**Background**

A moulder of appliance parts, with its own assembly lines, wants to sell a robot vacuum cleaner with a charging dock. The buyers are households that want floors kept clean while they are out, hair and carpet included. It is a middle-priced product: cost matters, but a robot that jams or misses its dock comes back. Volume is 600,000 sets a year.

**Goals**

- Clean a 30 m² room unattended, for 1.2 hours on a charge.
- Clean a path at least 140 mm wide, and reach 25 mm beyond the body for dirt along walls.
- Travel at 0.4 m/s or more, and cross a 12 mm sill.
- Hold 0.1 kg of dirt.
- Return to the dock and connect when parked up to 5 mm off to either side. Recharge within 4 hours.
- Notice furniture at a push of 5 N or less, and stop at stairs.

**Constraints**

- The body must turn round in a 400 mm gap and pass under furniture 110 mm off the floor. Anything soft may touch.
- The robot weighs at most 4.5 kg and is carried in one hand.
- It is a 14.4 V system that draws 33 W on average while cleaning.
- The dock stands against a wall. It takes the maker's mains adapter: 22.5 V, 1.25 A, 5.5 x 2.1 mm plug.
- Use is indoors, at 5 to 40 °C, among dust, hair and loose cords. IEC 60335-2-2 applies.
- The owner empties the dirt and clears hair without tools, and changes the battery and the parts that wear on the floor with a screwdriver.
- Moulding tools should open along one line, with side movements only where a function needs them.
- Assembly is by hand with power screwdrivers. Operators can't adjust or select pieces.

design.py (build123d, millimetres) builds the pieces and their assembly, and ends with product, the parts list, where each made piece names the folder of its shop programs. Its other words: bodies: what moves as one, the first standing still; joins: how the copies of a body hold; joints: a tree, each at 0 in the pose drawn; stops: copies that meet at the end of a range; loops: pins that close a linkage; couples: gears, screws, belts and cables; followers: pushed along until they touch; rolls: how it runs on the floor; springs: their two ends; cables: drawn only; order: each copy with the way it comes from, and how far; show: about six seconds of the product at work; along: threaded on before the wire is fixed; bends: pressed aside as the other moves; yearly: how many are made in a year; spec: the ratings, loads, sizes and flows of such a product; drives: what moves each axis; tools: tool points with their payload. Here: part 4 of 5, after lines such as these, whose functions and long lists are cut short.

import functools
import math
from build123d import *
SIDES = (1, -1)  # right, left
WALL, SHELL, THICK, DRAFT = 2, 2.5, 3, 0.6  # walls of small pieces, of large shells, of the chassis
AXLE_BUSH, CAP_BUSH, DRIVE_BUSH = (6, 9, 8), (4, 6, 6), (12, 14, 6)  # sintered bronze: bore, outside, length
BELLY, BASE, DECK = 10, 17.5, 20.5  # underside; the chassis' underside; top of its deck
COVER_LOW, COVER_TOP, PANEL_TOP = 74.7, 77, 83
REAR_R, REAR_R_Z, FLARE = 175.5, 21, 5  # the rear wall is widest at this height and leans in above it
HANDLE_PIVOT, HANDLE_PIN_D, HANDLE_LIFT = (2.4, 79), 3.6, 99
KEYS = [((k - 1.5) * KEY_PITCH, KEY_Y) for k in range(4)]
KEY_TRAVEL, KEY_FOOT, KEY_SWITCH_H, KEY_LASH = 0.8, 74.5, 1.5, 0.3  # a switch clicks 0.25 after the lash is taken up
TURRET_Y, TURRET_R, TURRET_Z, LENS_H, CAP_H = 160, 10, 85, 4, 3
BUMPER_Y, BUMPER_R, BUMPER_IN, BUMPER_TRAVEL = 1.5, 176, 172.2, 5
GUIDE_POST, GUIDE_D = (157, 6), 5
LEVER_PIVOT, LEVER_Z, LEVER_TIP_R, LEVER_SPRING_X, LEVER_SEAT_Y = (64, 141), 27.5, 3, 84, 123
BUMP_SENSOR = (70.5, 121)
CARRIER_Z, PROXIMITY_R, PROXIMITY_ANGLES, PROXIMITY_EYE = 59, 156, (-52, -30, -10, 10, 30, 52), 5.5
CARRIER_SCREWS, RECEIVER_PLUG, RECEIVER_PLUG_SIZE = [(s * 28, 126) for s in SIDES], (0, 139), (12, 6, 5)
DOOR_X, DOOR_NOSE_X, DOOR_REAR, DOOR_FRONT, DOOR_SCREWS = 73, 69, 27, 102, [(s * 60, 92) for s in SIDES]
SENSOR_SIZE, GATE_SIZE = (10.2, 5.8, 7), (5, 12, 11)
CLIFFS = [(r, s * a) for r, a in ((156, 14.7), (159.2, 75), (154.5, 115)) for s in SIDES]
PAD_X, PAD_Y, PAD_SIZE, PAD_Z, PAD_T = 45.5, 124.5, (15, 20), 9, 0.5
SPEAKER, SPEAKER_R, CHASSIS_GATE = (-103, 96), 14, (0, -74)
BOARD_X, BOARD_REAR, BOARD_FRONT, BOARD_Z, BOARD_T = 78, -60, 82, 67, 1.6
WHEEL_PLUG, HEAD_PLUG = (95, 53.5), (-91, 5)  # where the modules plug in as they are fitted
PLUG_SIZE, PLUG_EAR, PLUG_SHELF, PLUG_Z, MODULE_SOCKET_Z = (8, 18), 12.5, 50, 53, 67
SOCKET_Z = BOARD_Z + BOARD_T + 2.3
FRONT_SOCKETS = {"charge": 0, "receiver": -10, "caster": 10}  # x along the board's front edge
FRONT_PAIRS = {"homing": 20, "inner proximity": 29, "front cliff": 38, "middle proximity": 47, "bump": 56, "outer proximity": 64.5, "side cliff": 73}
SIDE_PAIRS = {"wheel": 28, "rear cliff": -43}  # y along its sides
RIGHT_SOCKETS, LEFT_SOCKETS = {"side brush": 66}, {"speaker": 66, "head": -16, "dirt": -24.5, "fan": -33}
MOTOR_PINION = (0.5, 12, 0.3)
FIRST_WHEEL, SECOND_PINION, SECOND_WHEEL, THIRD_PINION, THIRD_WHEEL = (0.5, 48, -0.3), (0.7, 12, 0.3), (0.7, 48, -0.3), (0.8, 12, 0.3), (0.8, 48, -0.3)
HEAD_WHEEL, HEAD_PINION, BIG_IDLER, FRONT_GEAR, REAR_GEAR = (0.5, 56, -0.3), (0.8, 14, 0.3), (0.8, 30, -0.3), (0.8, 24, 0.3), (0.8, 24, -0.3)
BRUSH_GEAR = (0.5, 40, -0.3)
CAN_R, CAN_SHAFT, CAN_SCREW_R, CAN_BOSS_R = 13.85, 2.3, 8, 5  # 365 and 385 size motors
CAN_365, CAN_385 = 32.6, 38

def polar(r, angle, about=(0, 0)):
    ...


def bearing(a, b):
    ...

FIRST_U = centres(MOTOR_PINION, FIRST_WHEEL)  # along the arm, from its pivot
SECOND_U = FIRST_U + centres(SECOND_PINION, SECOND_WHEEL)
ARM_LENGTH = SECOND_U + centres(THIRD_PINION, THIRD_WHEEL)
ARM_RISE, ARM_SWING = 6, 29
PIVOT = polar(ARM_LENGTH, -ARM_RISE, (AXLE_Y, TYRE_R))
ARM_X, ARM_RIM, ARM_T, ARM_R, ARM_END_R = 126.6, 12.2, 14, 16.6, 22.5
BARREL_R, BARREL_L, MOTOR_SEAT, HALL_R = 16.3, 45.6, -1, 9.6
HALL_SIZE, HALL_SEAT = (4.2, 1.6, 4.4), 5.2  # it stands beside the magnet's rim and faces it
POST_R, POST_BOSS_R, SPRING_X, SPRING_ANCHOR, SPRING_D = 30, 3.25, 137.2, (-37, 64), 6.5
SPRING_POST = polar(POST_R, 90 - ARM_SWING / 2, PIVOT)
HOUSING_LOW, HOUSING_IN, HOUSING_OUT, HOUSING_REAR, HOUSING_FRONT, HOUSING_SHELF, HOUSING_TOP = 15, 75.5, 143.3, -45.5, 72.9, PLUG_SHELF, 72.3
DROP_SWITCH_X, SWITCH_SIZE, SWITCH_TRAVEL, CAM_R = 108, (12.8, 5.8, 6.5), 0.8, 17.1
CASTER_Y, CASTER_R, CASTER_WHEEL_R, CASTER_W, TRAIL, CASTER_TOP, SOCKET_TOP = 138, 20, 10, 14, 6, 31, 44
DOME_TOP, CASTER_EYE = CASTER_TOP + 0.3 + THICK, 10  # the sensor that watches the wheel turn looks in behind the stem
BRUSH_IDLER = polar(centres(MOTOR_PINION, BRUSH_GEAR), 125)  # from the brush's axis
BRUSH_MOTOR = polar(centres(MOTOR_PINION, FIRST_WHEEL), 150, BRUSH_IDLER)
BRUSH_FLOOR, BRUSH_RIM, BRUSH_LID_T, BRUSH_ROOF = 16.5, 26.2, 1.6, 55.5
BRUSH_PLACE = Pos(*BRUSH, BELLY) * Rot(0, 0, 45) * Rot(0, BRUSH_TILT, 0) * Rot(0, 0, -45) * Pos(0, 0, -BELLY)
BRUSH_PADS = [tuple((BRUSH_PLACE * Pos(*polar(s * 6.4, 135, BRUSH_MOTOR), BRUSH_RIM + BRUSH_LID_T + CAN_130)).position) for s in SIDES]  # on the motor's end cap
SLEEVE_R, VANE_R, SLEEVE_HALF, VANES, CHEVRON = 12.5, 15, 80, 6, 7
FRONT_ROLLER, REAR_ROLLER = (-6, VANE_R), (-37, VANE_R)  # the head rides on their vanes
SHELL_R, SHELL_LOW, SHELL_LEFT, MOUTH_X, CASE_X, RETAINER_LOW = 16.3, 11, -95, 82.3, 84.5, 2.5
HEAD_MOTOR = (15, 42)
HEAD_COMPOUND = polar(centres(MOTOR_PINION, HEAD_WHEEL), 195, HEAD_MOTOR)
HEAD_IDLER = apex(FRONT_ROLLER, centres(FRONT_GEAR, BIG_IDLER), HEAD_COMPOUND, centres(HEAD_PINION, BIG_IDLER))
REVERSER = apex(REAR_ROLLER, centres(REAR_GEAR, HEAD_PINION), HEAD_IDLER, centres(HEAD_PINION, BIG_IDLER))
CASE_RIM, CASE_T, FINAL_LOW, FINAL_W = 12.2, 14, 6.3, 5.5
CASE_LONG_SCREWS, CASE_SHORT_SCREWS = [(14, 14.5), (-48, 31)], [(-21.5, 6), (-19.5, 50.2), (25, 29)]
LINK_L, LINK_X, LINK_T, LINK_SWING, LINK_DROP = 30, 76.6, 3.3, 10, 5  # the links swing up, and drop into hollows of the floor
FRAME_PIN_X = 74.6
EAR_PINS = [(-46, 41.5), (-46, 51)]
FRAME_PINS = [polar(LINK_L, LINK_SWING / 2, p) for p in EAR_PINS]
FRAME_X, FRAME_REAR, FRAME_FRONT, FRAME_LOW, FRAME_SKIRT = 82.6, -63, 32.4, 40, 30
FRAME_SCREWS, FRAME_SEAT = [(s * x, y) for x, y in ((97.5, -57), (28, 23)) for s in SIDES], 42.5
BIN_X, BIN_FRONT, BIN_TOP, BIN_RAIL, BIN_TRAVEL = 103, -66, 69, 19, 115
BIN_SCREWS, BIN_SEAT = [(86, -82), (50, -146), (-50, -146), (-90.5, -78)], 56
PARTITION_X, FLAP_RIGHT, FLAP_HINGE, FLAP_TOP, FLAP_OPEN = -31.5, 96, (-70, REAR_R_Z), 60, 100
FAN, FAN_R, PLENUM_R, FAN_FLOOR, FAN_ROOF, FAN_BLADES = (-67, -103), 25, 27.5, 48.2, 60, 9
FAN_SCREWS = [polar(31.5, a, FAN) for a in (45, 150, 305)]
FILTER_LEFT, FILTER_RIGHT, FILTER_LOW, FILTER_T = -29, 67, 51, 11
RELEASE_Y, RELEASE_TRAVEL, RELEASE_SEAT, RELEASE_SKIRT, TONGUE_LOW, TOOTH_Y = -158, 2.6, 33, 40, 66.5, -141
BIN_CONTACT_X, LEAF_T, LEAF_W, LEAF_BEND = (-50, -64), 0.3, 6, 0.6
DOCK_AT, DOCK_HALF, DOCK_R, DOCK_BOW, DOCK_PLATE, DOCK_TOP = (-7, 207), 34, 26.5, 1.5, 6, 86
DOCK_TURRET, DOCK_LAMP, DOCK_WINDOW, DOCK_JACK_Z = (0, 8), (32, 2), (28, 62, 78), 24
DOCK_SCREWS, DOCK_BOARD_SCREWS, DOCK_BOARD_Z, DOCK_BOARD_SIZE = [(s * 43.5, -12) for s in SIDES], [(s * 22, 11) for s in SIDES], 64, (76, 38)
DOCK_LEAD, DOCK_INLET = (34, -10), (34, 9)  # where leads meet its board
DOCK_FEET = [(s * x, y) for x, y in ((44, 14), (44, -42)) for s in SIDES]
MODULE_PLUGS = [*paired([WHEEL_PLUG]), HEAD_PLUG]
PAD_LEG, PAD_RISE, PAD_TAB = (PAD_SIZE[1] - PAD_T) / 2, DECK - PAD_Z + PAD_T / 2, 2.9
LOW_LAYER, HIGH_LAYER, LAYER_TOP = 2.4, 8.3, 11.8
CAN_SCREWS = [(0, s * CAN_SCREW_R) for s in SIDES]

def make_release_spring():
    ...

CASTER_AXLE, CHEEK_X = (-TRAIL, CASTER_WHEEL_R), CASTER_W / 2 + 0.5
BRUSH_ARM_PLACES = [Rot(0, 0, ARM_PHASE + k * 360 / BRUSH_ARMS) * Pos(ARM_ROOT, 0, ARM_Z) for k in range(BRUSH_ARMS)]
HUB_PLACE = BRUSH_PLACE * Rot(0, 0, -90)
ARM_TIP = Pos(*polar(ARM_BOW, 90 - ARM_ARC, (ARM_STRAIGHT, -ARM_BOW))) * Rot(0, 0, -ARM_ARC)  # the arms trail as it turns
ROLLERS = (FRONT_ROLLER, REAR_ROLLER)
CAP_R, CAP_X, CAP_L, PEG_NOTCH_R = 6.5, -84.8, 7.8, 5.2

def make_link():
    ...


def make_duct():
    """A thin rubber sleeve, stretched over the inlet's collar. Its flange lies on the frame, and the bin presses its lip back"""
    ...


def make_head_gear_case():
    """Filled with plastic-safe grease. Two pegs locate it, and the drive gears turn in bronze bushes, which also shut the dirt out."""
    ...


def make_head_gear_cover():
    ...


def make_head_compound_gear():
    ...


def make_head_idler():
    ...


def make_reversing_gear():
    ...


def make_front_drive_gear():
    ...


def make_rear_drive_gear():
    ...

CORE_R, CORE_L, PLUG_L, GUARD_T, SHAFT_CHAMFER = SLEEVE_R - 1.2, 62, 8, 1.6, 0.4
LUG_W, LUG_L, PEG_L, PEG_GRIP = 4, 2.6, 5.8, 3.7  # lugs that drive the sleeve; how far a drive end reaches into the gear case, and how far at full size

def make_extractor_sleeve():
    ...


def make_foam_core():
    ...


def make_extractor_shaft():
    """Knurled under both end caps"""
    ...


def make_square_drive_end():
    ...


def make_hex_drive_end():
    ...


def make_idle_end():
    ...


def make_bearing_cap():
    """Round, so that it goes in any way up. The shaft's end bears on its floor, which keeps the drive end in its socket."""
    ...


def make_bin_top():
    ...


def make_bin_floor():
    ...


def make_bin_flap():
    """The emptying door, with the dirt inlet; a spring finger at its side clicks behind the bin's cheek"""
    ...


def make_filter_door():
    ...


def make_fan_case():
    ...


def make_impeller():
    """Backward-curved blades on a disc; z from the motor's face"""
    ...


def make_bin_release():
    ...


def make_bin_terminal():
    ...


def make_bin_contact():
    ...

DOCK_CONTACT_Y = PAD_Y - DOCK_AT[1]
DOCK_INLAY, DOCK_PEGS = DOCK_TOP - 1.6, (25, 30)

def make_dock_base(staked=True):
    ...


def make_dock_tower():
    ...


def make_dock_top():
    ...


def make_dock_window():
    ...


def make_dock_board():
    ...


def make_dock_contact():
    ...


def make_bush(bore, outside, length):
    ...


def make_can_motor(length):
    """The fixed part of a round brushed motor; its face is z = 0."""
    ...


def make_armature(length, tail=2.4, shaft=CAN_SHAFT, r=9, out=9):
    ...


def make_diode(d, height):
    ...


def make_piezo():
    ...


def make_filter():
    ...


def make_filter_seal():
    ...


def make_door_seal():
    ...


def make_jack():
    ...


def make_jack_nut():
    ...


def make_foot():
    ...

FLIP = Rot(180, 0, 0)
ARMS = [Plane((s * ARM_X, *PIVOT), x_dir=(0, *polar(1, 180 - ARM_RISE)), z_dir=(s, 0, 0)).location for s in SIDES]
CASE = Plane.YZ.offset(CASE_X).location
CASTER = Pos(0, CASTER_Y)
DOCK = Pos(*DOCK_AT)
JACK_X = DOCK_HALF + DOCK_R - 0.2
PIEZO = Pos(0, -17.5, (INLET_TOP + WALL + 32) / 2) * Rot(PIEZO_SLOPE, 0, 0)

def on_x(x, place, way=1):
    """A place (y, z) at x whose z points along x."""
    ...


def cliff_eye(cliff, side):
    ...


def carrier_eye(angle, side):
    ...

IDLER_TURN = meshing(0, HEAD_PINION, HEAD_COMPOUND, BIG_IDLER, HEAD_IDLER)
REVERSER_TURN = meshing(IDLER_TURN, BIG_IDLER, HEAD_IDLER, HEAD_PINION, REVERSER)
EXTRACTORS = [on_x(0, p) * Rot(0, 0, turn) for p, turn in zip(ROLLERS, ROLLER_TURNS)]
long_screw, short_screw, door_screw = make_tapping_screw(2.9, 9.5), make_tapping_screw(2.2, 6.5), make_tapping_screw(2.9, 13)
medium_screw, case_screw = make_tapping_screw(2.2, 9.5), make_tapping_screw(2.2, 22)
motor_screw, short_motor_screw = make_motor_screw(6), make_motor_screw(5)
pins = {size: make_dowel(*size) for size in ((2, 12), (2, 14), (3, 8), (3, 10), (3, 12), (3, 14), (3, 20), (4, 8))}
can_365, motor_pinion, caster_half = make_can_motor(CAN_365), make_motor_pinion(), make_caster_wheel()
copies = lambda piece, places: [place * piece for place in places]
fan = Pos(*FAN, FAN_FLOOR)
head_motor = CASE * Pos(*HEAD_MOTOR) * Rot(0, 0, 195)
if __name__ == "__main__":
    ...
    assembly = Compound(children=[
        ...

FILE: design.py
        *copies(make_link(), [on_x(x, p) * Rot(0, 0, LINK_SWING / 2) for x in (LINK_X, -LINK_X - LINK_T) for p in FRAME_PINS]),  # Link
        *copies(pins[3, 8], [on_x(s * FRAME_PIN_X, p, s) for s in SIDES for p in FRAME_PINS]),  # Frame pin
        *copies(pins[3, 8], [on_x(s * (LINK_X + LINK_T - 8), EAR_PINS[0], s) for s in SIDES]),  # Link pin
        *copies(pins[3, 10], [on_x(s * (FRAME_X - 10), EAR_PINS[1], s) for s in SIDES]),  # Stop pin
        Plane((0, BIN_FRONT, 0), x_dir=(-1, 0, 0), z_dir=(0, 1, 0)).location * make_duct(),  # Duct-1
        PIEZO * make_piezo(),  # Dirt sensor-1
        *copies(make_bin_contact(), [Pos(x, FRAME_REAR + 0.91, FRAME_SKIRT + 0.7) * Rot(-DRAFT, 0, 0) for x in BIN_CONTACT_X]),  # Bin contact

        CASE * make_head_gear_case(),  # Head gear case-1
        CASE * make_head_gear_cover(),  # Head gear cover-1
        head_motor * make_can_motor(CAN_385),  # Head motor-1
        head_motor * make_armature(CAN_385),  # Head armature-1
        CASE * Pos(*HEAD_COMPOUND, LOW_LAYER) * make_head_compound_gear(),  # Head compound gear-1
        CASE * Pos(*HEAD_IDLER, FINAL_LOW) * Rot(0, 0, IDLER_TURN) * make_head_idler(),  # Head idler-1
        CASE * Pos(*REVERSER, FINAL_LOW) * Rot(0, 0, REVERSER_TURN) * make_reversing_gear(),  # Reversing gear-1
        EXTRACTORS[0] * Pos(0, 0, CASE_X) * make_front_drive_gear(),  # Front drive gear-1
        EXTRACTORS[1] * Pos(0, 0, CASE_X) * make_rear_drive_gear(),  # Rear drive gear-1
        EXTRACTORS[0] * make_extractor_sleeve(),  # Front sleeve-1
        EXTRACTORS[1] * FLIP * make_extractor_sleeve(),  # Rear sleeve-1
        *copies(make_extractor_shaft(), EXTRACTORS),  # Extractor shaft
        *copies(make_foam_core(), [e * Pos(0, 0, z) for e in EXTRACTORS for z in (5, -5 - CORE_L)]),  # Foam core
        EXTRACTORS[0] * Pos(0, 0, SLEEVE_HALF) * make_square_drive_end(),  # Square drive end-1
        EXTRACTORS[1] * Pos(0, 0, SLEEVE_HALF) * make_hex_drive_end(),  # Hex drive end-1
        *copies(make_idle_end(), [e * Pos(0, 0, -SLEEVE_HALF) * FLIP for e in EXTRACTORS]),  # Idle end
        *copies(make_bearing_cap(), [on_x(CAP_X - CAP_L, p) for p in ROLLERS]),  # Bearing cap
        *copies(make_bush(*CAP_BUSH), [on_x(CAP_X - CAP_BUSH[2], p) for p in ROLLERS]),  # Cap bush
        *copies(make_bush(*DRIVE_BUSH), [CASE * Pos(*p) for p in ROLLERS]),  # Drive bush
        *copies(short_motor_screw, [p * Pos(*q, 1.8) for p in (head_motor, fan) for q in CAN_SCREWS]),  # Motor screw
        *copies(case_screw, [CASE * Pos(*p, CASE_T) for p in CASE_LONG_SCREWS]),  # Gear case screw
        *copies(medium_screw, [CASE * Pos(*p, CASE_T) for p in CASE_SHORT_SCREWS]),  # Gear cover screw
        *copies(long_screw, [Pos(*p, FRAME_LOW) * FLIP for p in FRAME_SCREWS]),  # Frame screw

        Pos() * make_bin_top(),  # Bin top-1
        Pos() * make_bin_floor(),  # Bin floor-1
        Pos() * make_bin_flap(),  # Bin flap-1
        Pos(0, 0, FILTER_LOW) * make_filter(),  # Filter-1
        Pos(0, 0, FILTER_LOW) * make_filter_seal(),  # Filter seal-1
        Pos() * make_filter_door(),  # Filter door-1
        Pos() * make_door_seal(),  # Door seal-1
        Pos() * make_fan_case(),  # Fan case-1
        fan * can_365,  # Fan motor-1
        fan * make_armature(CAN_365),  # Fan armature-1
        fan * make_impeller(),  # Impeller-1
        Pos() * make_bin_release(),  # Bin release-1
        Pos(0, RELEASE_Y, RELEASE_SEAT) * make_release_spring(),  # Release spring-1
        Pos(0, RELEASE_Y, RELEASE_SEAT - WALL - 0.5) * FLIP * short_screw,  # Release screw-1
        *copies(make_bin_terminal(), [Pos(x, BIN_FRONT - SHELL / 2, REAR_R_Z + 0.7) * Rot(DRAFT, 0, 180) for x in BIN_CONTACT_X]),  # Bin terminal
        *copies(short_screw, [Pos(*p, FAN_FLOOR) * FLIP for p in FAN_SCREWS]),  # Fan screw
        *copies(long_screw, [Pos(*p, BIN_SEAT - WALL) * FLIP for p in BIN_SCREWS]),  # Bin screw

        DOCK * make_dock_base(),  # Dock base-1
        DOCK * make_dock_tower(),  # Dock tower-1
        DOCK * make_dock_top(),  # Dock top-1
        DOCK * make_dock_window(),  # Dock window-1
        DOCK * Pos(0, 0, DOCK_BOARD_Z) * make_dock_board(),  # Dock board-1
        *copies(make_dock_contact(), [DOCK * Pos(s * PAD_X, DOCK_CONTACT_Y) for s in SIDES]),  # Dock contact
        DOCK * Pos(*DOCK_TURRET, DOCK_TOP) * make_diode(5, 3.9),  # Dock emitter-1
        DOCK * Pos(*DOCK_LAMP, DOCK_INLAY - 2.9) * make_diode(3, 5.16),  # Dock lamp-1
        DOCK * on_x(JACK_X, (-DOCK_BOW / 2, DOCK_JACK_Z)) * make_jack(),  # Dock jack-1
        DOCK * on_x(JACK_X - 7.5, (-DOCK_BOW / 2, DOCK_JACK_Z)) * make_jack_nut(),  # Jack nut-1
        *copies(make_foot(), [DOCK * Pos(*p, 3) for p in DOCK_FEET]),  # Dock foot
        *copies(long_screw, [DOCK * Pos(*p, DOCK_PLATE - WALL) * FLIP for p in DOCK_SCREWS]),  # Dock screw
        *copies(short_screw, [DOCK * Pos(*p, DOCK_BOARD_Z) * FLIP for p in DOCK_BOARD_SCREWS]),  # Dock board screw
    ])

# ---------------------------------------------------------------- the product

UP, DOWN, AHEAD, ASTERN, RIGHT, LEFT = [0, 0, 1], [0, 0, -1], [0, 1, 0], [0, -1, 0], [1, 0, 0], [-1, 0, 0]
BRUSH_UP = list(Plane(BRUSH_PLACE).z_dir)
BRUSH_DOWN = [-v for v in BRUSH_UP]
CRUISE = 300
HANDS = (("right", 1, 1), ("left", -1, 2))  # name, side, number of its copies


def n(name, *numbers):
    """Copies by number: one, or first to last."""
    return [f"{name}-{k}" for k in range(numbers[0], numbers[-1] + 1)]


def nth(name, k, each):
    return n(name, (k - 1) * each + 1, k * each)


def ones(*names, k=1):
    return [f"{name}-{k}" for name in names]


def put(copies, way=None, travel=30, **more):
    return {"put": [copies] if isinstance(copies, str) else copies, **({"from": way, "travel": travel} if way else {}), **more}


def group(name, first, *steps):
    return {"group": name, "steps": [put(first), *steps]}


def at(place, x=0, y=0, z=0):
    return [round(v, 3) for v in (place * Pos(x, y, z)).position]


def hinge(name, on, moves, place, axis, **more):
    return {"name": name, "type": "hinge", "on": on, "moves": moves, "at": list(place), "axis": axis, **more}


def slide(name, on, place, axis, travel, **more):
    return {"name": name, "type": "slide", "on": on, "moves": name, "at": list(place), "axis": axis, "range": [0, travel], **more}


def gearing(follows, copy, gear, drive, driver, driving):
    return {"follows": follows, "drive": drive, "ratio": -driving[1] / gear[1], "between": [copy, driver]}


MADE = {
    ("ABS", "#17181a plastic"): ["Chassis", "Bottom cover", "Battery door", "Top cover", "Faceplate", "Small button", "Display mask", "Proximity carrier", "Cliff holder", "Bumper strip", "Right wheel housing", "Left wheel housing", "Wheel hub", "Brush lid", "Bin top", "Bin floor", "Bin flap", "Bin release", "Fan case", "Dock base", "Dock tower", "Dock top"],
    ("PC", "#17181a plastic"): ["Panel", "Handle", "Bumper", "Bumper rim", "Turret cap"],
    ("PC", "#060608 plastic"): ["Bumper window", "Dock window"],  # clear to infrared
    ("PC", "clear"): ["Turret lens", "Cliff window"],
    ("PC-ABS", "#1c1d20 plastic"): ["Impeller"],
    ("ABS", "#d8d6d0 paint"): ["Clean button"],
    ("ABS", "#4a1c22 plastic"): ["Head frame", "Roller housing", "Retainer"],
    ("PA6-GF30", "#4a1c22 plastic"): ["Head gear case", "Head gear cover"],
    ("PA6-GF30", "#55565a plastic"): ["Brush case"],
    ("PA6-GF30", "#222326 plastic"): ["Right arm", "Left arm", "Arm lid", "Motor cap"],
    ("PA6", "#e8e4d2 plastic"): ["First gear", "Output gear", "Head compound gear", "Reversing gear", "Front drive gear", "Brush idler"],
    ("acetal (POM)", "white plastic"): ["Motor pinion", "Brush pinion", "Second gear", "Head idler", "Rear drive gear", "Brush gear", "Bump lever", "Link", "Idle end"],
    ("acetal (POM)", "#222326 plastic"): ["Caster fork", "Caster wheel"],
    ("acetal (POM)", "#f0c21a plastic"): ["Brush hub", "Bearing cap", "Square drive end", "Hex drive end"],
    ("PC-ABS", "#f0c21a plastic"): ["Latch"],
    ("ABS", "#f0c21a plastic"): ["Filter door"],
    ("TPU", "#efe6c0 plastic"): ["Brush arm"],
    ("rubber NR", "#38393b rubber"): ["Tyre", "Duct"],
    ("silicone", "#d9d9d6 rubber"): ["Keypad"],
    ("foam", "#6a6a6a foam"): ["Foam core"],
    ("brass C260", "nickel"): ["Charging pad"],
    ("phosphor bronze", "nickel"): ["Battery contact", "Bin contact", "Bin terminal", "Dock contact"],
    ("cold-heading steel C10C", "zinc steel"): ["Wheel axle", "Caster stem"],
    ("free-cutting steel 11SMnPb30", "zinc steel"): ["Extractor shaft"],
    ("spring steel", "steel"): ["Wheel spring", "Bump spring", "Release spring"],
    ("FR4", "white"): ["Main board"],
    ("FR4", "green"): ["Dock board"],
}
STANDARD = {
    "TAPPING 2.9x9.5": ["Cover screw", "Top screw", "Carrier screw", "Housing screw", "Brush case screw", "Frame screw", "Bin screw", "Dock screw"],
    "TAPPING 2.2x6.5": ["Panel screw", "Board screw", "Strip screw", "Lever screw", "Brush lid screw", "Release screw", "Fan screw", "Dock board screw", "Cliff screw", "Socket screw", "Plug screw"],
    "TAPPING 2.2x9.5": ["Lid screw", "Gear cover screw"], "TAPPING 2.2x22": ["Gear case screw"], "TAPPING 2.9x13": ["Door screw"],
    "ISO7045 M2.5x6": ["Wheel motor screw"], "ISO7045 M2.5x5": ["Motor screw"],  # these come with a locking patch on the thread
    "ISO7089 M2.5": ["Washer"], "ISO4035 M8x1": ["Jack nut"],
    "LED 3": ["Dock lamp"], "JACK 5.5x2.1": ["Dock jack"], "FOOT 10x3": ["Dock foot"],
}
CAN_THREADS = [{"male": False, "d": 2.5, "pitch": 0.45, "from": [x, y, 0], "to": [x, y, -4.5]} for x, y in CAN_SCREWS]
PINS = {"Brush pin": (2, 12), "First gear pin": (2, 14), "Frame pin": (3, 8), "Link pin": (3, 8), "Stop pin": (3, 10), "Spring pin": (3, 12), "Gear pin": (3, 14), "Caster pin": (3, 20), "Pivot pin": (4, 8)}
UNITS = {  # name: what is bought, material, finish, grams
    "Battery": ("NiMH battery pack 14.4 V 3000 mAh, 12 sub-C cells, with thermistor, resettable fuse, two pull tabs and four contact plates on top", "steel", "#e8c21a plastic", 700),
    "Wheel motor": ("brushed DC motor RS-365 14.4 V 8 W 8500 rpm with knurled shaft and tail shaft", "steel", "zinc steel", 40),
    "Wheel armature": ("brushed DC motor RS-365 14.4 V 8 W 8500 rpm with knurled shaft and tail shaft", "steel", "steel", 20),
    "Head motor": ("brushed DC motor RS-385 14.4 V 13 W 10400 rpm with knurled shaft", "steel", "zinc steel", 52),
    "Head armature": ("brushed DC motor RS-385 14.4 V 13 W 10400 rpm with knurled shaft", "steel", "steel", 28),
    "Fan motor": ("brushed DC motor RS-365 14.4 V 9 W 14000 rpm with knurled shaft", "steel", "zinc steel", 40),
    "Fan armature": ("brushed DC motor RS-365 14.4 V 9 W 14000 rpm with knurled shaft", "steel", "steel", 20),
    "Brush motor": ("brushed DC motor FK-130 14.4 V 1 W 4700 rpm with knurled shaft and contact pads", "steel", "zinc steel", 14),
    "Brush armature": ("brushed DC motor FK-130 14.4 V 1 W 4700 rpm with knurled shaft and contact pads", "steel", "steel", 7),
    "Encoder magnet": ("8-pole encoder magnet 16 x 3, ferrite bonded in nylon", "nylon", "#2b2b2b plastic", 2),
    "Axle bush": ("sintered bronze bush 6 x 9 x 8", "sintered bronze", "bronze", 1.9),
    "Cap bush": ("sintered bronze bush 4 x 6 x 6", "sintered bronze", "bronze", 0.6),
    "Drive bush": ("sintered bronze bush 12 x 14 x 6", "sintered bronze", "bronze", 1.6),
    **{name: (f"steel pin {d} x {length}, knurled at one end", "steel", "steel", round(0.0062 * d * d * length, 1)) for name, (d, length) in PINS.items()},
    "Brush ring": ("O-ring 3.2 x 0.7", "rubber NBR", "black rubber", 0.01),
    "Caster ring": ("O-ring 3.2 x 0.7", "rubber NBR", "black rubber", 0.01),
    "Module socket": ("card-edge socket, 8 poles, 3 A, with mounting ears and leads", "plastic", "black plastic", 3),
    "Module plug": ("card-edge plug, 8 poles, 3 A, with mounting ears and leads", "plastic", "black plastic", 2),
    "Contact pin": ("spring contact pin 2 x 10, 2 A, 1.5 stroke, with knurled barrel", "brass", "brass", 0.2),
    "Hall sensor": ("Hall latch TO-92S 3.3 V", "plastic", "black plastic", 0.2),
    "Drop switch": ("subminiature microswitch 30 V 0.1 A", "plastic", "black plastic", 0.5),
    "Switch plunger": ("subminiature microswitch 30 V 0.1 A", "plastic", "red plastic", 0.1),
    **{f"{job} emitter": ("infrared emitter 850 nm, 3 mm, 13 degrees half angle, SFH 4350", "plastic", "clear", 0.15) for job in ("Cliff", "Proximity")},
    **{f"{job} sensor": ("phototransistor with daylight filter, 3 mm, 12 degrees half angle, SFH 309 FA", "plastic", "#20243a plastic", 0.15) for job in ("Cliff", "Proximity")},
    "Homing receiver": ("infrared receiver 38 kHz 3.3 V, 3 mm dome", "plastic", "black plastic", 0.15),
    "Receiver plug": ("in-line plug and socket, keyed, 3 poles, 1.25 pitch", "plastic", "white plastic", 0.4),
    "Caster sensor": ("reflective infrared sensor TCRT5000", "plastic", "#20243a plastic", 0.4),
    "Bump sensor": ("slotted optical interrupter, 3 mm gap", "plastic", "black plastic", 0.7),
    "Infrared receiver": ("infrared receiver 38 kHz 3.3 V, 5 mm dome", "plastic", "black plastic", 0.3),
    "Dock emitter": ("infrared emitter 940 nm, 5 mm low dome", "plastic", "clear", 0.3),
    "Speaker": ("speaker 28 mm 8 ohm 0.5 W", "steel", "black plastic", 7),
    "Dirt sensor": ("piezo disc 20 mm", "brass", "brass", 0.9),
    "Filter": ("pleated HEPA filter cassette 94 x 53 x 11 with foam rim and pull tab", "paper", "#f2f0e8 paper", 15),
    "Filter seal": ("pleated HEPA filter cassette 94 x 53 x 11 with foam rim and pull tab", "foam", "#6a6a6a foam", 0.3),
    "Door seal": ("self-adhesive closed-cell foam tape 3 x 1.5", "foam", "#3a3a3a foam", 0.3),
    "Bristle tuft": ("nylon bristle tuft", "nylon", "#f4f1ea plastic", 0.2),
}
pieces = {name: {"folder": name.lower().replace(" ", "_"), "material": material, "finish": finish} for (material, finish), names in MADE.items() for name in names}
pieces |= {name: {"folder": "extractor_sleeve", "material": "TPU", "finish": finish} for name, finish in (("Front sleeve", "#b9b9b6 plastic"), ("Rear sleeve", "#4c4d4f plastic"))}
pieces["Caster wheel white"] = pieces["Caster wheel"] | {"finish": "white plastic"}
pieces |= {name: {"bought": size} for size, names in STANDARD.items() for name in names}
pieces |= {name: dict(zip(("bought", "material", "finish", "grams"), unit)) for name, unit in UNITS.items()}
for name in ("Wheel motor", "Head motor", "Fan motor"):
    pieces[name]["threads"] = CAN_THREADS
for name in ("Battery contact", "Bin contact", "Bin terminal", "Dock contact", "Duct"):
    pieces[name]["flexible"] = True
for name in ("Dock base", "Charging pad"):
    pieces[name]["set"] = True
pieces["Dock lamp"]["finish"] = "#2fbf3a plastic"

CARRIED = [*n("Proximity sensor", 1, 6), *n("Proximity emitter", 1, 6), *n("Homing receiver", 1, 2), "Receiver plug-1"]
DOCK_COPIES = [*ones("Dock base", "Dock tower", "Dock top", "Dock window", "Dock board", "Dock emitter", "Dock lamp", "Dock jack", "Jack nut"), *ones("Turret lens", "Turret cap", k=2), *n("Dock contact", 1, 2), *n("Dock foot", 1, 4), *n("Dock screw", 1, 2), *n("Dock board screw", 1, 2)]
bodies = {
    "frame": ["Chassis-1"],
    "handle": ["Handle-1"],
    "clean button": ["Clean button-1"],
    **{f"button {k}": n("Small button", k) for k in (1, 2, 3, 4)},
    "bumper": [*ones("Bumper", "Bumper window", "Bumper rim", "Bumper strip", "Turret lens", "Turret cap", "Infrared receiver"), *n("Strip screw", 1, 10)],
    "caster": ones("Caster fork", "Caster stem", "Caster ring", "Caster pin"),
    "caster wheel": ones("Caster wheel", "Caster wheel white"),
    "side brush": [*ones("Brush gear", "Brush hub", "Brush ring"), *n("Brush arm", 1, 3), *n("Bristle tuft", 1, 3)],
    "brush idler": ["Brush idler-1"],
    "brush rotor": ones("Brush armature", "Brush pinion"),
    **{f"link {k}": n("Link", k) for k in (1, 2, 3, 4)},
    "head": [*ones("Roller housing", "Retainer", "Dirt sensor", "Head gear case", "Head gear cover", "Head motor"), *(c for name in ("Latch", "Link pin", "Stop pin", "Bearing cap", "Cap bush", "Drive bush", "Motor screw", "Gear case screw") for c in n(name, 1, 2)), *n("Gear pin", 3, 5), *n("Gear cover screw", 1, 3)],
    "front extractor": [*ones("Front drive gear", "Front sleeve", "Square drive end", "Extractor shaft", "Idle end"), *n("Foam core", 1, 2)],
    "rear extractor": [*ones("Rear drive gear", "Rear sleeve", "Hex drive end"), *ones("Extractor shaft", "Idle end", k=2), *n("Foam core", 3, 4)],
    "head idler": ["Head idler-1"],
    "reversing gear": ["Reversing gear-1"],
    "head compound gear": ["Head compound gear-1"],
    "head rotor": ["Head armature-1", "Motor pinion-3"],
    "bin": [*ones("Bin top", "Bin floor", "Filter", "Filter seal", "Filter door", "Door seal", "Fan case", "Fan motor", "Release spring"), *n("Bin terminal", 1, 2), *n("Motor screw", 3, 4), *n("Fan screw", 1, 3), *n("Bin screw", 1, 4)],
    "bin flap": ["Bin flap-1"],
    "bin release": ["Bin release-1", "Release screw-1", "Washer-3"],
    "fan": ones("Fan armature", "Impeller"),
    "dock": DOCK_COPIES,
}
joints = [
    hinge("handle", "frame", "handle", (0, *HANDLE_PIVOT), RIGHT, range=[0, HANDLE_LIFT], holds_by="hand"),
    slide("clean button", "frame", (0, 0, PANEL_TOP), DOWN, KEY_TRAVEL),
    *(slide(f"button {k}", "frame", (*p, PANEL_TOP), DOWN, KEY_TRAVEL) for k, p in enumerate(KEYS, 1)),
    slide("bumper", "frame", (0, GUIDE_POST[1], DECK + 1.5), ASTERN, BUMPER_TRAVEL),
    hinge("caster", "frame", "caster", (0, CASTER_Y, CASTER_TOP + 6), UP),
    hinge("caster wheel", "caster", "caster wheel", at(CASTER, 0, *CASTER_AXLE), LEFT),
    hinge("side brush", "frame", "side brush", at(BRUSH_PLACE, z=BRUSH_FLOOR), BRUSH_UP),
    hinge("brush idler", "frame", "brush idler", at(BRUSH_PLACE, *BRUSH_IDLER, BRUSH_RIM - 4), BRUSH_UP),
    hinge("brush rotor", "frame", "brush rotor", at(BRUSH_PLACE, *BRUSH_MOTOR, BRUSH_RIM + 4), BRUSH_UP),
    hinge("head float", "frame", "link 1", (LINK_X + LINK_T / 2, *FRAME_PINS[0]), LEFT, range=[-LINK_DROP, LINK_SWING], holds_by="load", lifted=True),
    hinge("head", "link 1", "head", (LINK_X + LINK_T / 2, *EAR_PINS[0]), LEFT),
    *(hinge(f"link {k}", "frame", f"link {k}", (s * (LINK_X + LINK_T / 2), *FRAME_PINS[level]), LEFT) for k, s, level in ((2, 1, 1), (3, -1, 0), (4, -1, 1))),
    *(hinge(name, "head", name, at(CASE, *p, FINAL_LOW), LEFT) for name, p in (("front extractor", FRONT_ROLLER), ("rear extractor", REAR_ROLLER), ("head idler", HEAD_IDLER), ("reversing gear", REVERSER), ("head compound gear", HEAD_COMPOUND), ("head rotor", HEAD_MOTOR))),
    slide("bin", "frame", (0, BIN_FRONT - 20, BIN_RAIL), ASTERN, BIN_TRAVEL, comes_out=True, after={"bin release": RELEASE_TRAVEL}),
    slide("bin release", "bin", (0, RELEASE_Y, RELEASE_SKIRT), DOWN, RELEASE_TRAVEL),
    hinge("bin flap", "bin", "bin flap", (0, *FLAP_HINGE), LEFT, range=[0, FLAP_OPEN], after={"bin release": RELEASE_TRAVEL, "bin": BIN_TRAVEL}, holds_by=["Bin flap-1", "Bin top-1"]),
    hinge("fan", "bin", "fan", (*FAN, FAN_FLOOR), UP),
    slide("dock", "frame", (*DOCK_AT, 0), AHEAD, CRUISE, loose=True),  # no guide joins them: the dock stands on the floor, and stays there when the robot backs off
]
loops = [{"between": [f"link {k}", "head"], "at": [s * (LINK_X + LINK_T / 2), *EAR_PINS[level]], "axis": LEFT} for k, s, level in ((2, 1, 1), (3, -1, 0), (4, -1, 1))]
couples = [
    gearing("brush idler", "Brush idler-1", MOTOR_PINION, "side brush", "Brush gear-1", BRUSH_GEAR),
    gearing("brush rotor", "Brush pinion-1", MOTOR_PINION, "brush idler", "Brush idler-1", FIRST_WHEEL),
    gearing("head idler", "Head idler-1", BIG_IDLER, "front extractor", "Front drive gear-1", FRONT_GEAR),
    gearing("reversing gear", "Reversing gear-1", HEAD_PINION, "head idler", "Head idler-1", BIG_IDLER),
    gearing("rear extractor", "Rear drive gear-1", REAR_GEAR, "reversing gear", "Reversing gear-1", HEAD_PINION),
    gearing("head compound gear", "Head compound gear-1", HEAD_PINION, "head idler", "Head idler-1", BIG_IDLER),
    gearing("head rotor", "Motor pinion-3", MOTOR_PINION, "head compound gear", "Head compound gear-1", HEAD_WHEEL),
]
stops = [
    {"joint": "handle", "at": 0, "between": ["Handle-1", "Top cover-1"]},
    {"joint": "handle", "at": HANDLE_LIFT, "between": ["Handle-1", "Panel-1"]},
    *({"joint": joint, "at": end, "between": [copy, other]} for joint, copy in (("clean button", "Clean button-1"), *((f"button {k}", f"Small button-{k}") for k in (1, 2, 3, 4))) for end, other in ((0, "Panel-1"), (KEY_TRAVEL, "Display mask-1"))),
    *({"joint": "bumper", "at": end, "between": ["Bumper-1", "Chassis-1"]} for end in (0, BUMPER_TRAVEL)),
    *({"joint": "head float", "at": end, "between": ["Stop pin-1", "Head frame-1"]} for end in (-LINK_DROP, LINK_SWING)),
    {"joint": "bin", "at": 0, "between": ["Bin top-1", "Chassis-1"]},
    {"joint": "bin release", "at": 0, "between": ["Washer-3", "Bin top-1"]},
    {"joint": "bin release", "at": RELEASE_TRAVEL, "between": ["Bin release-1", "Bin top-1"]},
    {"joint": "bin flap", "at": 0, "between": ["Bin flap-1", "Bin top-1"]},
    {"joint": "bin flap", "at": FLAP_OPEN, "between": ["Bin flap-1", "Bin floor-1"]},
]
springs = [{"copy": "Release spring-1", "from": ["bin", [0, RELEASE_Y, RELEASE_SEAT]], "to": ["bin release", [0, RELEASE_Y, RELEASE_SKIRT]]}]
followers = []
joins = [
    ["Faceplate-1", "Top cover-1", "snap"], ["Keypad-1", "Main board-1", "press"], ["Speaker-1", "Chassis-1", "glue"],
    *([c, "Main board-1", "solder"] for c in n("Battery contact", 1, 4)),
    *([c, "Chassis-1", "stake"] for c in n("Charging pad", 1, 2)),
    *([c, "Chassis-1", "press"] for c in n("Contact pin", 1, 2)),
    # small sensors and lamps are bedded in hot-melt adhesive
    *([c, "Chassis-1", "glue"] for c in [*n("Bump sensor", 1, 2), "Caster sensor-1"]),
    *([c, f"Cliff holder-{k}", "glue"] for k in range(1, 7) for c in ones("Cliff sensor", "Cliff emitter", k=k) + nth("Cliff window", k, 2)),
    *([c, "Proximity carrier-1", "glue"] for c in CARRIED),
    ["Bumper window-1", "Bumper-1", "weld"], ["Bumper rim-1", "Bumper window-1", "weld"], ["Turret lens-1", "Bumper rim-1", "weld"], ["Infrared receiver-1", "Bumper rim-1", "glue"],
    *([f"Turret cap-{k}", f"Turret lens-{k}", "weld"] for k in (1, 2)),
    ["Caster stem-1", "Caster fork-1", "press"], ["Caster pin-1", "Caster fork-1", "press"], ["Caster wheel white-1", "Caster wheel-1", "weld"],
    ["Brush motor-1", "Brush lid-1", "press"], ["Brush pin-1", "Brush case-1", "press"], ["Brush pinion-1", "Brush armature-1", "press"],
    ["Brush ring-1", "Brush gear-1", "press"], ["Brush hub-1", "Brush ring-1", "snap"],
    *(j for k in (1, 2, 3) for j in ([f"Brush arm-{k}", "Brush hub-1", "press"], [f"Brush arm-{k}", f"Bristle tuft-{k}", "overmould"])),
    *([c, "Head frame-1", "press"] for c in n("Frame pin", 1, 4) + ["Duct-1"]),
    *([c, "Head frame-1", "clamp"] for c in n("Bin contact", 1, 2)),
    *([c, "Roller housing-1", "press"] for c in n("Link pin", 1, 2) + n("Stop pin", 1, 2)),
    *([c, "Head gear case-1", "press"] for c in n("Gear pin", 3, 5) + n("Drive bush", 1, 2)),
    ["Retainer-1", "Roller housing-1", "snap"], ["Dirt sensor-1", "Roller housing-1", "glue"], ["Motor pinion-3", "Head armature-1", "press"],
    *([c, other, way] for c in n("Latch", 1, 2) for other, way in (("Retainer-1", "weld"), ("Roller housing-1", "snap"))),
    *([end, other, "press"] for k, drive, sleeve in ((1, "Square drive end-1", "Front sleeve-1"), (2, "Hex drive end-1", "Rear sleeve-1")) for end in (drive, f"Idle end-{k}") for other in (f"Extractor shaft-{k}", sleeve)),
    *([c, f"Extractor shaft-{k}", "press"] for k in (1, 2) for c in nth("Foam core", k, 2)),
    *([f"Cap bush-{k}", f"Bearing cap-{k}", "press"] for k in (1, 2)),
    ["Impeller-1", "Fan armature-1", "press"], ["Door seal-1", "Filter door-1", "glue"], ["Door seal-1", "Bin top-1", "press"], ["Filter seal-1", "Bin top-1", "press"],
    ["Dock top-1", "Dock tower-1", "glue"], ["Dock window-1", "Dock tower-1", "glue"], ["Turret lens-2", "Dock top-1", "glue"], ["Dock emitter-1", "Dock top-1", "glue"], ["Dock lamp-1", "Dock top-1", "glue"],
    *([c, "Dock base-1", "glue"] for c in n("Dock foot", 1, 4)), *(["Dock base-1", c, "stake"] for c in n("Dock contact", 1, 2)),
]
drives = [
    {"joint": "front extractor", "by": ["Head motor-1", "Head armature-1"], "rated": 0.08, "peak": 0.15, "speed": 7800, "brake": False},  # the peak at the driver's 1.9 A
    {"joint": "side brush", "by": ["Brush motor-1", "Brush armature-1"], "rated": 0.02, "peak": 0.08, "speed": 2100, "brake": False},
    {"joint": "fan", "by": ["Fan motor-1", "Fan armature-1"], "rated": 0.006, "peak": 0.03, "speed": 84000, "brake": False},
]
wheel_modules = []

for (hand, side, k), place in zip(HANDS, ARMS):
    arm, housing, wheel, out, inward = f"{hand.title()} arm-1", f"{hand.title()} wheel housing-1", f"{hand} wheel", [side, 0, 0], [-side, 0, 0]
    one = lambda name: f"{name}-{k}"
    bodies |= {
        f"{hand} arm": [arm, *ones("Arm lid", "Motor cap", "Hall sensor", "Wheel motor", "First gear pin", "Gear pin", "Axle bush", k=k), *nth("Pivot pin", k, 2), *nth("Wheel motor screw", k, 2), *nth("Lid screw", k, 3)],
        wheel: ones("Output gear", "Wheel axle", "Wheel hub", "Tyre", k=k),
        f"{hand} second gear": [one("Second gear")], f"{hand} first gear": [one("First gear")],
        f"{hand} rotor": ones("Wheel armature", "Encoder magnet", "Motor pinion", k=k),
        f"{hand} lever": [one("Bump lever")], f"{hand} plunger": [one("Switch plunger")],
    }
    joints += [
        hinge(f"{hand} arm", "frame", f"{hand} arm", at(place), RIGHT, range=[0, ARM_SWING], lifted=True),
        *(hinge(name, f"{hand} arm", name, at(place, u), LEFT) for name, u in ((wheel, ARM_LENGTH), (f"{hand} second gear", SECOND_U), (f"{hand} first gear", FIRST_U), (f"{hand} rotor", 0))),
        hinge(f"{hand} lever", "frame", f"{hand} lever", (side * LEVER_PIVOT[0], LEVER_PIVOT[1], LEVER_Z), [0, 0, -side], range=[0, 10]),
        slide(f"{hand} plunger", "frame", (side * DROP_SWITCH_X, PIVOT[0], HOUSING_SHELF - WALL), DOWN, SWITCH_TRAVEL),
    ]
    couples += [
        gearing(f"{hand} second gear", one("Second gear"), THIRD_PINION, wheel, one("Output gear"), THIRD_WHEEL),
        gearing(f"{hand} first gear", one("First gear"), SECOND_PINION, f"{hand} second gear", one("Second gear"), SECOND_WHEEL),
        gearing(f"{hand} rotor", one("Motor pinion"), MOTOR_PINION, f"{hand} first gear", one("First gear"), FIRST_WHEEL),
    ]
    stops += [{"joint": f"{hand} arm", "at": end, "between": [arm, housing]} for end in (0, ARM_SWING)]
    followers += [{"joint": f"{hand} lever", "between": [one("Bump lever"), "Bumper-1"], "toward": -1}, {"joint": f"{hand} plunger", "between": [one("Switch plunger"), arm], "toward": 1}]
    springs += [
        {"copy": one("Wheel spring"), "from": [f"{hand} arm", [side * SPRING_X, *SPRING_POST]], "to": ["frame", [side * SPRING_X, *SPRING_ANCHOR]]},
        {"copy": one("Bump spring"), "from": ["frame", [side * LEVER_SPRING_X, LEVER_SEAT_Y, LEVER_Z]], "to": [f"{hand} lever", [side * LEVER_SPRING_X, LEVER_PIVOT[1] - 2, LEVER_Z]]},
    ]
    joins += [[a, b, "press"] for a, b in (
        (one("Motor cap"), arm), (one("First gear pin"), arm), (one("Gear pin"), arm), (one("Axle bush"), arm), *zip(nth("Pivot pin", k, 2), ones("Motor cap", "Arm lid", k=k)),
        (one("Motor pinion"), one("Wheel armature")), (one("Encoder magnet"), one("Wheel armature")), (one("Wheel axle"), one("Output gear")), (one("Wheel axle"), one("Wheel hub")), (one("Tyre"), one("Wheel hub")),
        (one("Spring pin"), housing))]
    joins += [[one("Hall sensor"), one("Motor cap"), "glue"], [one("Drop switch"), housing, "glue"]]
    drives.append({"joint": wheel, "by": ones("Wheel motor", "Wheel armature", k=k), "rated": 0.45, "peak": 1.3, "speed": 796, "brake": False})  # the peak at the driver's 1.9 A
    wheel_modules += [
        group(f"{hand} cap", one("Motor cap"), put(one("Hall sensor"), out, 10)),
        group(f"{hand} tyre", one("Wheel hub"), put(one("Tyre"), out, 25)),
        group(f"{hand} arm", arm, put(ones("Wheel motor", "Wheel armature", k=k), inward, 65), put(nth("Wheel motor screw", k, 2), out), put(one("Motor pinion"), out), put(one("Encoder magnet"), inward),
              put(f"@{hand} cap", inward), put(ones("First gear pin", "Gear pin", "Axle bush", k=k), out), put(ones("First gear", "Output gear", k=k), out), put(one("Second gear"), out), put(one("Arm lid"), out), put(nth("Lid screw", k, 3), out),
              put(f"@{hand} tyre", inward, 70), put(one("Wheel axle"), inward, 70)),
        # the spring is hooked on its pin first; once the arm is pinned, its free hook is drawn onto the post through the window
        group(f"{hand} wheel module", housing, put(one("Spring pin"), out), put(ones("Drop switch", "Switch plunger", k=k), DOWN, 50), put(one("Module plug"), UP), put(nth("Plug screw", k, 2), UP), put(one("Wheel spring"), DOWN, 70), put(f"@{hand} arm", DOWN, 80), put(nth("Pivot pin", k, 2)[0], inward), put(nth("Pivot pin", k, 2)[1], out)),
    ]


order = [
    put("Chassis-1"),
    *(group(f"cliff {k}", f"Cliff holder-{k}", put(nth("Cliff window", k, 2), DOWN, 10), put(ones("Cliff sensor", "Cliff emitter", k=k), UP, 10)) for k in range(1, 7)),
    *(put(f"@cliff {k}", UP, 70) for k in range(1, 7)), put(n("Cliff screw", 1, 6), UP, 70), put(["Speaker-1", "Caster sensor-1", *n("Bump sensor", 1, 2)], UP, 70), put(n("Charging pad", 1, 2), DOWN),
    put(n("Bump lever", 1, 2), UP, 60), put(n("Washer", 1, 2), UP, 60), put(n("Lever screw", 1, 2), UP, 60), put(n("Bump spring", 1, 2), UP, 60),
    put(n("Module socket", 1, 3), UP), put(n("Socket screw", 1, 6), UP), put(n("Contact pin", 1, 2), DOWN, 60),
    group("board", "Main board-1", put(n("Battery contact", 1, 4), DOWN), put("Keypad-1", UP)), put("@board", UP), put(n("Board screw", 1, 6), UP),
    group("carrier", "Proximity carrier-1", put(CARRIED, UP)), put("@carrier", UP), put(n("Carrier screw", 1, 2), UP),  # all leads are plugged into the board now, while it lies open
    group("top", "Top cover-1", put(["Display mask-1", "Handle-1"], UP), put(["Clean button-1", *n("Small button", 1, 4)], UP), put("Panel-1", UP), put(n("Panel screw", 1, 4), DOWN)),
    put("@top", UP, 40), put(n("Top screw", 1, 6), UP),
    group("bumper", "Bumper-1", put("Bumper window-1", UP), put("Bumper rim-1", UP), put("Infrared receiver-1", DOWN, 80), put("Turret lens-1", UP), put("Turret cap-1", UP)),
    put("@bumper", path=[[0, 0, 6.6], [0, 200, 0]]), put("Bumper strip-1", DOWN), put(n("Strip screw", 1, 10), DOWN),
    put("Faceplate-1", UP),  # after the receiver's lead is plugged in through the hatch
    *wheel_modules,
    put(["@right wheel module"], DOWN, 90), put(["@left wheel module"], DOWN, 90), put(n("Housing screw", 1, 6), DOWN),
    group("brush motor", "Brush lid-1", put(ones("Brush motor", "Brush armature"), BRUSH_UP, 40), put("Brush pinion-1", BRUSH_DOWN)),
    group("brush module", "Brush case-1", put(ones("Brush pin", "Brush gear"), BRUSH_UP), put("Brush idler-1", BRUSH_UP), put("@brush motor", BRUSH_UP), put(n("Brush lid screw", 1, 2), BRUSH_DOWN), put("Brush ring-1", BRUSH_DOWN)),
    put("@brush module", DOWN, 70), put(n("Brush case screw", 1, 2), DOWN),
    *(group(f"bearing cap {k}", f"Bearing cap-{k}", put(f"Cap bush-{k}", RIGHT)) for k in (1, 2)),
    *(group(f"extractor {k}", f"Extractor shaft-{k}", put(f"Foam core-{2 * k - 1}", RIGHT, 90), put(f"Foam core-{2 * k}", LEFT, 100), put(sleeve, RIGHT, 180), put(drive, RIGHT), put(f"Idle end-{k}", LEFT), put(f"@bearing cap {k}", LEFT))
      for k, drive, sleeve in ((1, "Square drive end-1", "Front sleeve-1"), (2, "Hex drive end-1", "Rear sleeve-1"))),
    group("head gearbox", "Head gear case-1", put(ones("Head motor", "Head armature"), LEFT), put(n("Motor screw", 1, 2), RIGHT), put(["Motor pinion-3", *n("Gear pin", 3, 5), *n("Drive bush", 1, 2)], RIGHT), put("Head compound gear-1", RIGHT),
          put(ones("Front drive gear", "Rear drive gear"), RIGHT), put("Head idler-1", RIGHT), put("Reversing gear-1", RIGHT), put("Head gear cover-1", RIGHT), put(n("Gear cover screw", 1, 3), RIGHT)),
    group("retainer", "Retainer-1", put(n("Latch", 1, 2), DOWN)),
    group("head frame", "Head frame-1", put(n("Bin contact", 1, 2), DOWN), put("Module plug-3", UP), put(n("Plug screw", 5, 6), UP),
          put(["Link-2", "Link-4"], DOWN, 40), put("Frame pin-2", RIGHT), put("Frame pin-4", LEFT), put(["Link-1", "Link-3"], DOWN, 40), put("Frame pin-1", RIGHT), put("Frame pin-3", LEFT)),
    group("head", "Roller housing-1", put("Dirt sensor-1", UP), put("@head frame", UP, 40), put(ones("Link pin", "Stop pin"), RIGHT), put(ones("Link pin", "Stop pin", k=2), LEFT), put("Duct-1", ASTERN, 40),
          put("@head gearbox", RIGHT, 70), put(n("Gear case screw", 1, 2), RIGHT)),
    put("@head", DOWN, 80), put(n("Frame screw", 1, 4), DOWN, 60),
    group("fan", "Fan case-1", put(ones("Fan motor", "Fan armature"), DOWN), put(n("Motor screw", 3, 4), UP), put("Impeller-1", UP)),
    group("filter door", "Filter door-1", put("Door seal-1", DOWN)),
    group("bin", "Bin top-1", put("Release spring-1", UP), put("Bin release-1", UP, 40), put("Washer-3", DOWN, 50), put("Release screw-1", DOWN, 50), put("@fan", DOWN, 60), put(n("Fan screw", 1, 3), DOWN, 50), put(n("Bin terminal", 1, 2), DOWN, 40),
          put("Bin flap-1", DOWN, 50), put("Bin floor-1", DOWN, 60), put(n("Bin screw", 1, 4), DOWN, 60), put(ones("Filter", "Filter seal"), UP), put("@filter door", UP)),
    put("@bin", DOWN, 90),  # its owner slides it in from behind, and its catch ducks under the chassis
    put("Bottom cover-1", DOWN), put(n("Cover screw", 1, 4), DOWN), put("Battery-1", DOWN, 70),
    put("Battery door-1", [0, 0.94, -0.34], 60, turn={"at": [0, DOOR_REAR, BELLY], "axis": LEFT, "angle": 20}), put(n("Door screw", 1, 2), DOWN),
    *(group(f"brush arm {k}", f"Bristle tuft-{k}", put(f"Brush arm-{k}", [-v for v in Plane(HUB_PLACE * place * ARM_TIP).x_dir], 10)) for k, place in enumerate(BRUSH_ARM_PLACES, 1)),
    group("caster wheel", "Caster wheel-1", put("Caster wheel white-1", UP)),
    group("caster", "Caster fork-1", put("@caster wheel", DOWN), put("Caster pin-1", RIGHT, 40), put("Caster stem-1", UP), put("Caster ring-1", UP)), put("@caster", DOWN, 50),
    *(put(f"@extractor {k}", turn={"at": [CASE_X + PEG_GRIP / 2, *p], "axis": ASTERN, "angle": 6.6}, path=[[-7, 0, -0.8], [0, 0, -50]]) for k, p in enumerate(ROLLERS, 1)), put("@retainer", DOWN),
    group("side brush", "Brush hub-1", *(put(f"@brush arm {k}", BRUSH_UP) for k in (1, 2, 3))),
    put("@side brush", BRUSH_DOWN),
    group("dock top", "Dock top-1", put(ones("Dock emitter", "Dock lamp"), DOWN), put("Turret lens-2", UP), put("Turret cap-2", UP)),
    group("dock base", "Dock base-1", put(n("Dock contact", 1, 2) + n("Dock foot", 1, 4), DOWN)),
    group("dock", "Dock tower-1", put("Dock window-1", ASTERN), put("@dock top", UP), put("Dock board-1", DOWN, 70), put(n("Dock board screw", 1, 2), DOWN, 70), put("Dock jack-1", RIGHT), put("Jack nut-1", path=[[-15, 0, 0], [0, 0, -40]]),
          put("@dock base", DOWN), put(n("Dock screw", 1, 2), DOWN)),
    put("@dock", AHEAD, 110),
]


def lead(d, *corners, start="frame", end=None, finish="black rubber"):
    """A cable in straight runs with a bend at each corner. From its last corner on it belongs to the body at its end."""
    points = [Vector(c) for c in corners]
    ways = [(b - a).normalized() for a, b in zip(points, points[1:])]
    through = [(points[0], ways[0])]
    for point, before, after in zip(points[1:], ways, ways[1:]):
        leg = 3.8 * d * math.tan(math.radians(before.get_angle(after)) / 2)
        through += [(point - before * leg, before), (point + after * leg, after)]
    through.append((points[-1], ways[-1]))
    carried = lambda k: end if end and k >= max(1, len(through) - 3) else start
    return {"d": d, "finish": finish, "through": [[carried(k), [round(v, 2) for v in point], [round(v, 3) for v in way]] for k, (point, way) in enumerate(through)]}


def pair(apart, *corners, d=None, **more):
    """A red and a black wire side by side."""
    return [lead(d or WIRE, *(Vector(c) + s * Vector(apart) for c in corners), finish=finish, **more) for s, finish in zip(SIDES, POLES)]


def from_front(x, y):
    """Out of a socket on the board's front edge, straight on to y."""
    return (x, BOARD_FRONT - 1, SOCKET_Z), (x, y, SOCKET_Z)


def from_side(x, y):
    return (math.copysign(BOARD_X - 1, x), y, SOCKET_Z), (x, y, SOCKET_Z)


def down_to(place, high, low):
    return (*place, high), (*place, low)


def to_module(d, y, place, aside):
    """From a socket on the board's side, round a slack bend, into the rear end of a module's socket."""
    side, z = math.copysign(1, place[0]), SOCKET_Z + 0.7
    x = place[0] + side * aside
    return lead(d, (side * (BOARD_X - 1), y, z), (x, y, z), (x, place[1] - PLUG_SIZE[1] / 2, z))


def from_head_plug(y):
    return down_to((HEAD_PLUG[0], y), PLUG_FOOT, HEAD_LEADS_Z)


def to_eye(eye, high):
    """Down onto the legs of an emitter or detector."""
    x, y, z = at(eye, z=-3)
    return down_to((x, y), high, z)


def to_pair(eyes, high, *corners):
    """Two thin leads, one above the other, which part for an emitter and its detector."""
    return [lead(THIN, *(Vector(c) + Vector(0, 0, s * 0.5) for c in corners), *to_eye(eye, high + s * 0.5)) for s, eye in zip(SIDES, eyes)]


def to_proximity(angle, *corners):
    return to_pair([carrier_eye(angle, s) for s in SIDES], SOCKET_Z, *corners)


def to_cliff(cliff, high, *corners):
    return to_pair([cliff_eye(cliff, s) for s in SIDES], high, *corners)


def into_barrel(x, z, r):
    """From the side of a wheel module's plug, in a loop over the shelf that takes up the arm's swing, and down into the barrel to this radius."""
    lean, start = 90 - ARM_SWING / 2, PIVOT[0] - 5
    top = polar((z - PIVOT[1]) / math.sin(math.radians(lean)), lean, PIVOT)
    return (math.copysign(WHEEL_PLUG[0] - PLUG_SIZE[0] / 2, x), start, z), (x, start, z), (x, *top), (x, *polar(r, lean, PIVOT))


# Supply rails
#   14.4 V from the pack, through its spring contacts and a 5 A fuse: 2.3 A when cleaning; feeds the five motor stages and the 3.3 V converter
#   3.3 V, 0.4 A from a step-down converter: processor, sensors, lamps, speaker
#   22.5 V, 1.25 A from the mains adapter into the dock's jack; its contacts carry a weak 5 V probe until the dock senses the robot's divider, and go off again on overload or no load
#   the charger on the main board measures the pads' voltage and its own current; its gate drive passes pulses only, and a bleed resistor wakes a flat pack
# Drivers and inputs; each lead ends in a keyed plug at the main board's edge
#   the wheel modules and the head plug into sockets in their pockets, and the side brush motor meets two spring pins
#   wheel motors: a DRV8870 bridge each, limited to 1.9 A, by "wheel"; their Hall sensors and wheel-drop switches by the same plug
#   extractor motor: a DRV8870 bridge, limited to 1.9 A, by "head"; side brush motor: a MOSFET, 0.3 A, by "side brush"
#   each of these four has a shunt that the processor reads: on a jam it reverses the extractors, or stops
#   fan motor: a MOSFET, 0.7 A, by "fan", the two bin contacts, the bin's terminals and its own two leads
#   six cliff and six proximity pairs (pulsed at 60 mA), two bump sensors, caster sensor, all-round receiver, two homing receivers, dirt sensor: an input each, by the socket of their name; speaker: a MOSFET
#   the three receivers, which take 3.3 V without a resistor, have plugs of four poles; the infrared pairs have plugs of three
#   no mechanical brakes and no emergency stop: the main button or a dropped wheel turns all motor stages off
#   at a cliff the two wheel bridges short their motors, which brakes the robot, and the other motor stages go off
THIN, SIGNAL, WIRE, LOOM = 0.9, 1.5, 1.2, 2.4  # a diode's or a switch's lead; a sensor's thin cores; a single wire; a motor's cores in one sleeve
PLUG_FOOT, HEAD_LEADS_Z = PLUG_Z - 4, 43.5
POLES = ("red rubber", "black rubber")
PAD_TOP, CAN_END, IN_LINE_Z = DECK + PAD_T, ARM_X + MOTOR_SEAT - CAN_365, CARRIER_Z + WALL + RECEIVER_PLUG_SIZE[2] / 2
cables = [
    lead(SIGNAL, *from_front(FRONT_SOCKETS["receiver"], 104), (-17, 124, 66), *((x, RECEIVER_PLUG[1], IN_LINE_Z) for x in (-17, -RECEIVER_PLUG_SIZE[0] / 2))),
    lead(SIGNAL, *((x, RECEIVER_PLUG[1], IN_LINE_Z) for x in (RECEIVER_PLUG_SIZE[0] / 2, 20)), (20, 148, 69.5), *down_to((0, TURRET_Y), 70.5, TURRET_Z - THICK - 5), end="bumper"),
    lead(SIGNAL, *from_front(FRONT_SOCKETS["caster"], 112), *down_to((0, CASTER_Y - CASTER_EYE), 64, CASTER_TOP - 1.2 + SENSOR_SIZE[2])),
    *(lead(WIRE, (BOARD_X - 1, RIGHT_SOCKETS["side brush"] + s, SOCKET_Z), (x, 76, SOCKET_Z - 2), *down_to((x, y), SOCKET_Z - 2, BRUSH_ROOF + 6), finish=finish) for s, (x, y, _), finish in zip(SIDES, BRUSH_PADS, POLES)),
    *pair((0.7, 0.7, 0), *from_side(-87, LEFT_SOCKETS["speaker"]), (-90, 82, SOCKET_Z), *down_to(SPEAKER, 62, DECK + 6)),
    *(to_module(d, LEFT_SOCKETS[name], HEAD_PLUG, aside) for name, d, aside in (("head", LOOM, -2.5), ("dirt", SIGNAL, 0), ("fan", LOOM, 2.5))),
    *pair((0, 0.7, 0), *from_head_plug(8), (20, 8, HEAD_LEADS_Z), (CASE_X - CAN_385, 8, HEAD_LEADS_Z + 1), end="head"),
    *pair((0.65, 0.65, 0), *from_head_plug(4), (-20, 4, HEAD_LEADS_Z), at(PIEZO, z=11), at(PIEZO, z=0.6), end="head"),
]
for k, (x, finish) in enumerate(zip(BIN_CONTACT_X, POLES)):
    y = -2 * k
    cables += [
        lead(WIRE, *from_head_plug(y), (x, y, HEAD_LEADS_Z), (x, -48, HEAD_LEADS_Z), (x, FRAME_REAR + 2.1, FRAME_SKIRT + 8), finish=finish),
        lead(WIRE, (x, BIN_FRONT - SHELL - 0.4, 32), (x, -78, 32), *((*polar(r, bearing(FAN, (x, -78)), FAN), FAN_FLOOR - CAN_365 + 2) for r in (24, CAN_R)), start="bin", finish=finish),
    ]
for (hand, s, k), finish in zip(HANDS, POLES):
    front, side, pivot_y = {name: s * x for name, x in FRONT_PAIRS.items()}, SIDE_PAIRS, PIVOT[0]
    front_cliff, side_cliff, rear_cliff = CLIFFS[k - 1::2]
    motor_lead = into_barrel(s * 83.5, PLUG_Z + 2.3, CAN_R - 1.2)
    cables += [
        to_module(LOOM, side["wheel"], MODULE_PLUGS[k - 1], 2.5),
        *pair((0.65, 0.65, 0), *motor_lead, (s * CAN_END, *motor_lead[-1][1:]), end=f"{hand} arm"),
        lead(THIN, *into_barrel(s * (ARM_X - BARREL_L + HALL_SEAT - THIN / 2), PLUG_Z, HALL_R), end=f"{hand} arm"),
        *pair((0, 0, 0.5), *((s * x, pivot_y + 7.5, PLUG_Z) for x in (WHEEL_PLUG[0] + PLUG_SIZE[0] / 2, 102.8)), (s * 102.8, pivot_y + SWITCH_SIZE[1] / 2, PLUG_Z), d=THIN),
        lead(WIRE, *from_front(s, 90), (s, 96, 60), (s * 39, 98, 60), *down_to((s * (PAD_X - 3), PAD_Y - PAD_LEG + PAD_TAB / 2), 60, PAD_TOP), finish=finish),
        lead(SIGNAL, *from_front(front["homing"], 104), (s * PROXIMITY_EYE, 138, SOCKET_Z), *to_eye(carrier_eye(0, s), SOCKET_Z)),
        *to_proximity(s * PROXIMITY_ANGLES[3], *from_front(front["inner proximity"], 91), (s * 23.5, 100, SOCKET_Z), (s * 23.5, 118, SOCKET_Z)),
        *to_proximity(s * PROXIMITY_ANGLES[4], *from_front(front["middle proximity"], 96)),
        *to_proximity(s * PROXIMITY_ANGLES[5], *from_front(front["outer proximity"], 94)),
        lead(SIGNAL, *from_front(front["bump"], 92), *down_to((s * BUMP_SENSOR[0], BUMP_SENSOR[1] - 4), 58, DECK + GATE_SIZE[2])),
        *to_cliff(front_cliff, 38, *from_front(front["front cliff"], 112), (s * 38, 132, 50)),
        *to_cliff(side_cliff, 45, *from_front(front["side cliff"], 89.5), (s * 102, 78.3, 72.5), (s * 147.6, 78.3, 72.5), (s * 147.6, 60, 68)),
        *to_cliff(rear_cliff, 58, *from_side(s * 87, side["rear cliff"]), (s * 87, -53, 69), (s * 112, -53, 69)),
        lead(WIRE, *(at(DOCK, *p) for p in ((s * (PAD_X - 3.5), DOCK_CONTACT_Y + 27.5, 3), (s * (DOCK_LEAD[0] + 1), -49, 2.4), *down_to((s * DOCK_LEAD[0], DOCK_LEAD[1]), 2.4, DOCK_BOARD_Z))), start="dock", finish=finish),
    ]
for apart, points in (
        ((0, 1.2, 0), ((JACK_X - 13, -DOCK_BOW / 2, DOCK_JACK_Z), (DOCK_INLET[0], -DOCK_BOW / 2, DOCK_JACK_Z), *down_to(DOCK_INLET, 50, DOCK_BOARD_Z))),
        ((1.2, 0, 0), down_to(DOCK_TURRET, DOCK_TOP - 4, DOCK_BOARD_Z + BOARD_T)),
        ((1.2, 0, 0), down_to(DOCK_LAMP, DOCK_INLAY - 6.9, DOCK_BOARD_Z + BOARD_T))):
    cables += pair(apart, *(at(DOCK, *p) for p in points), start="dock")
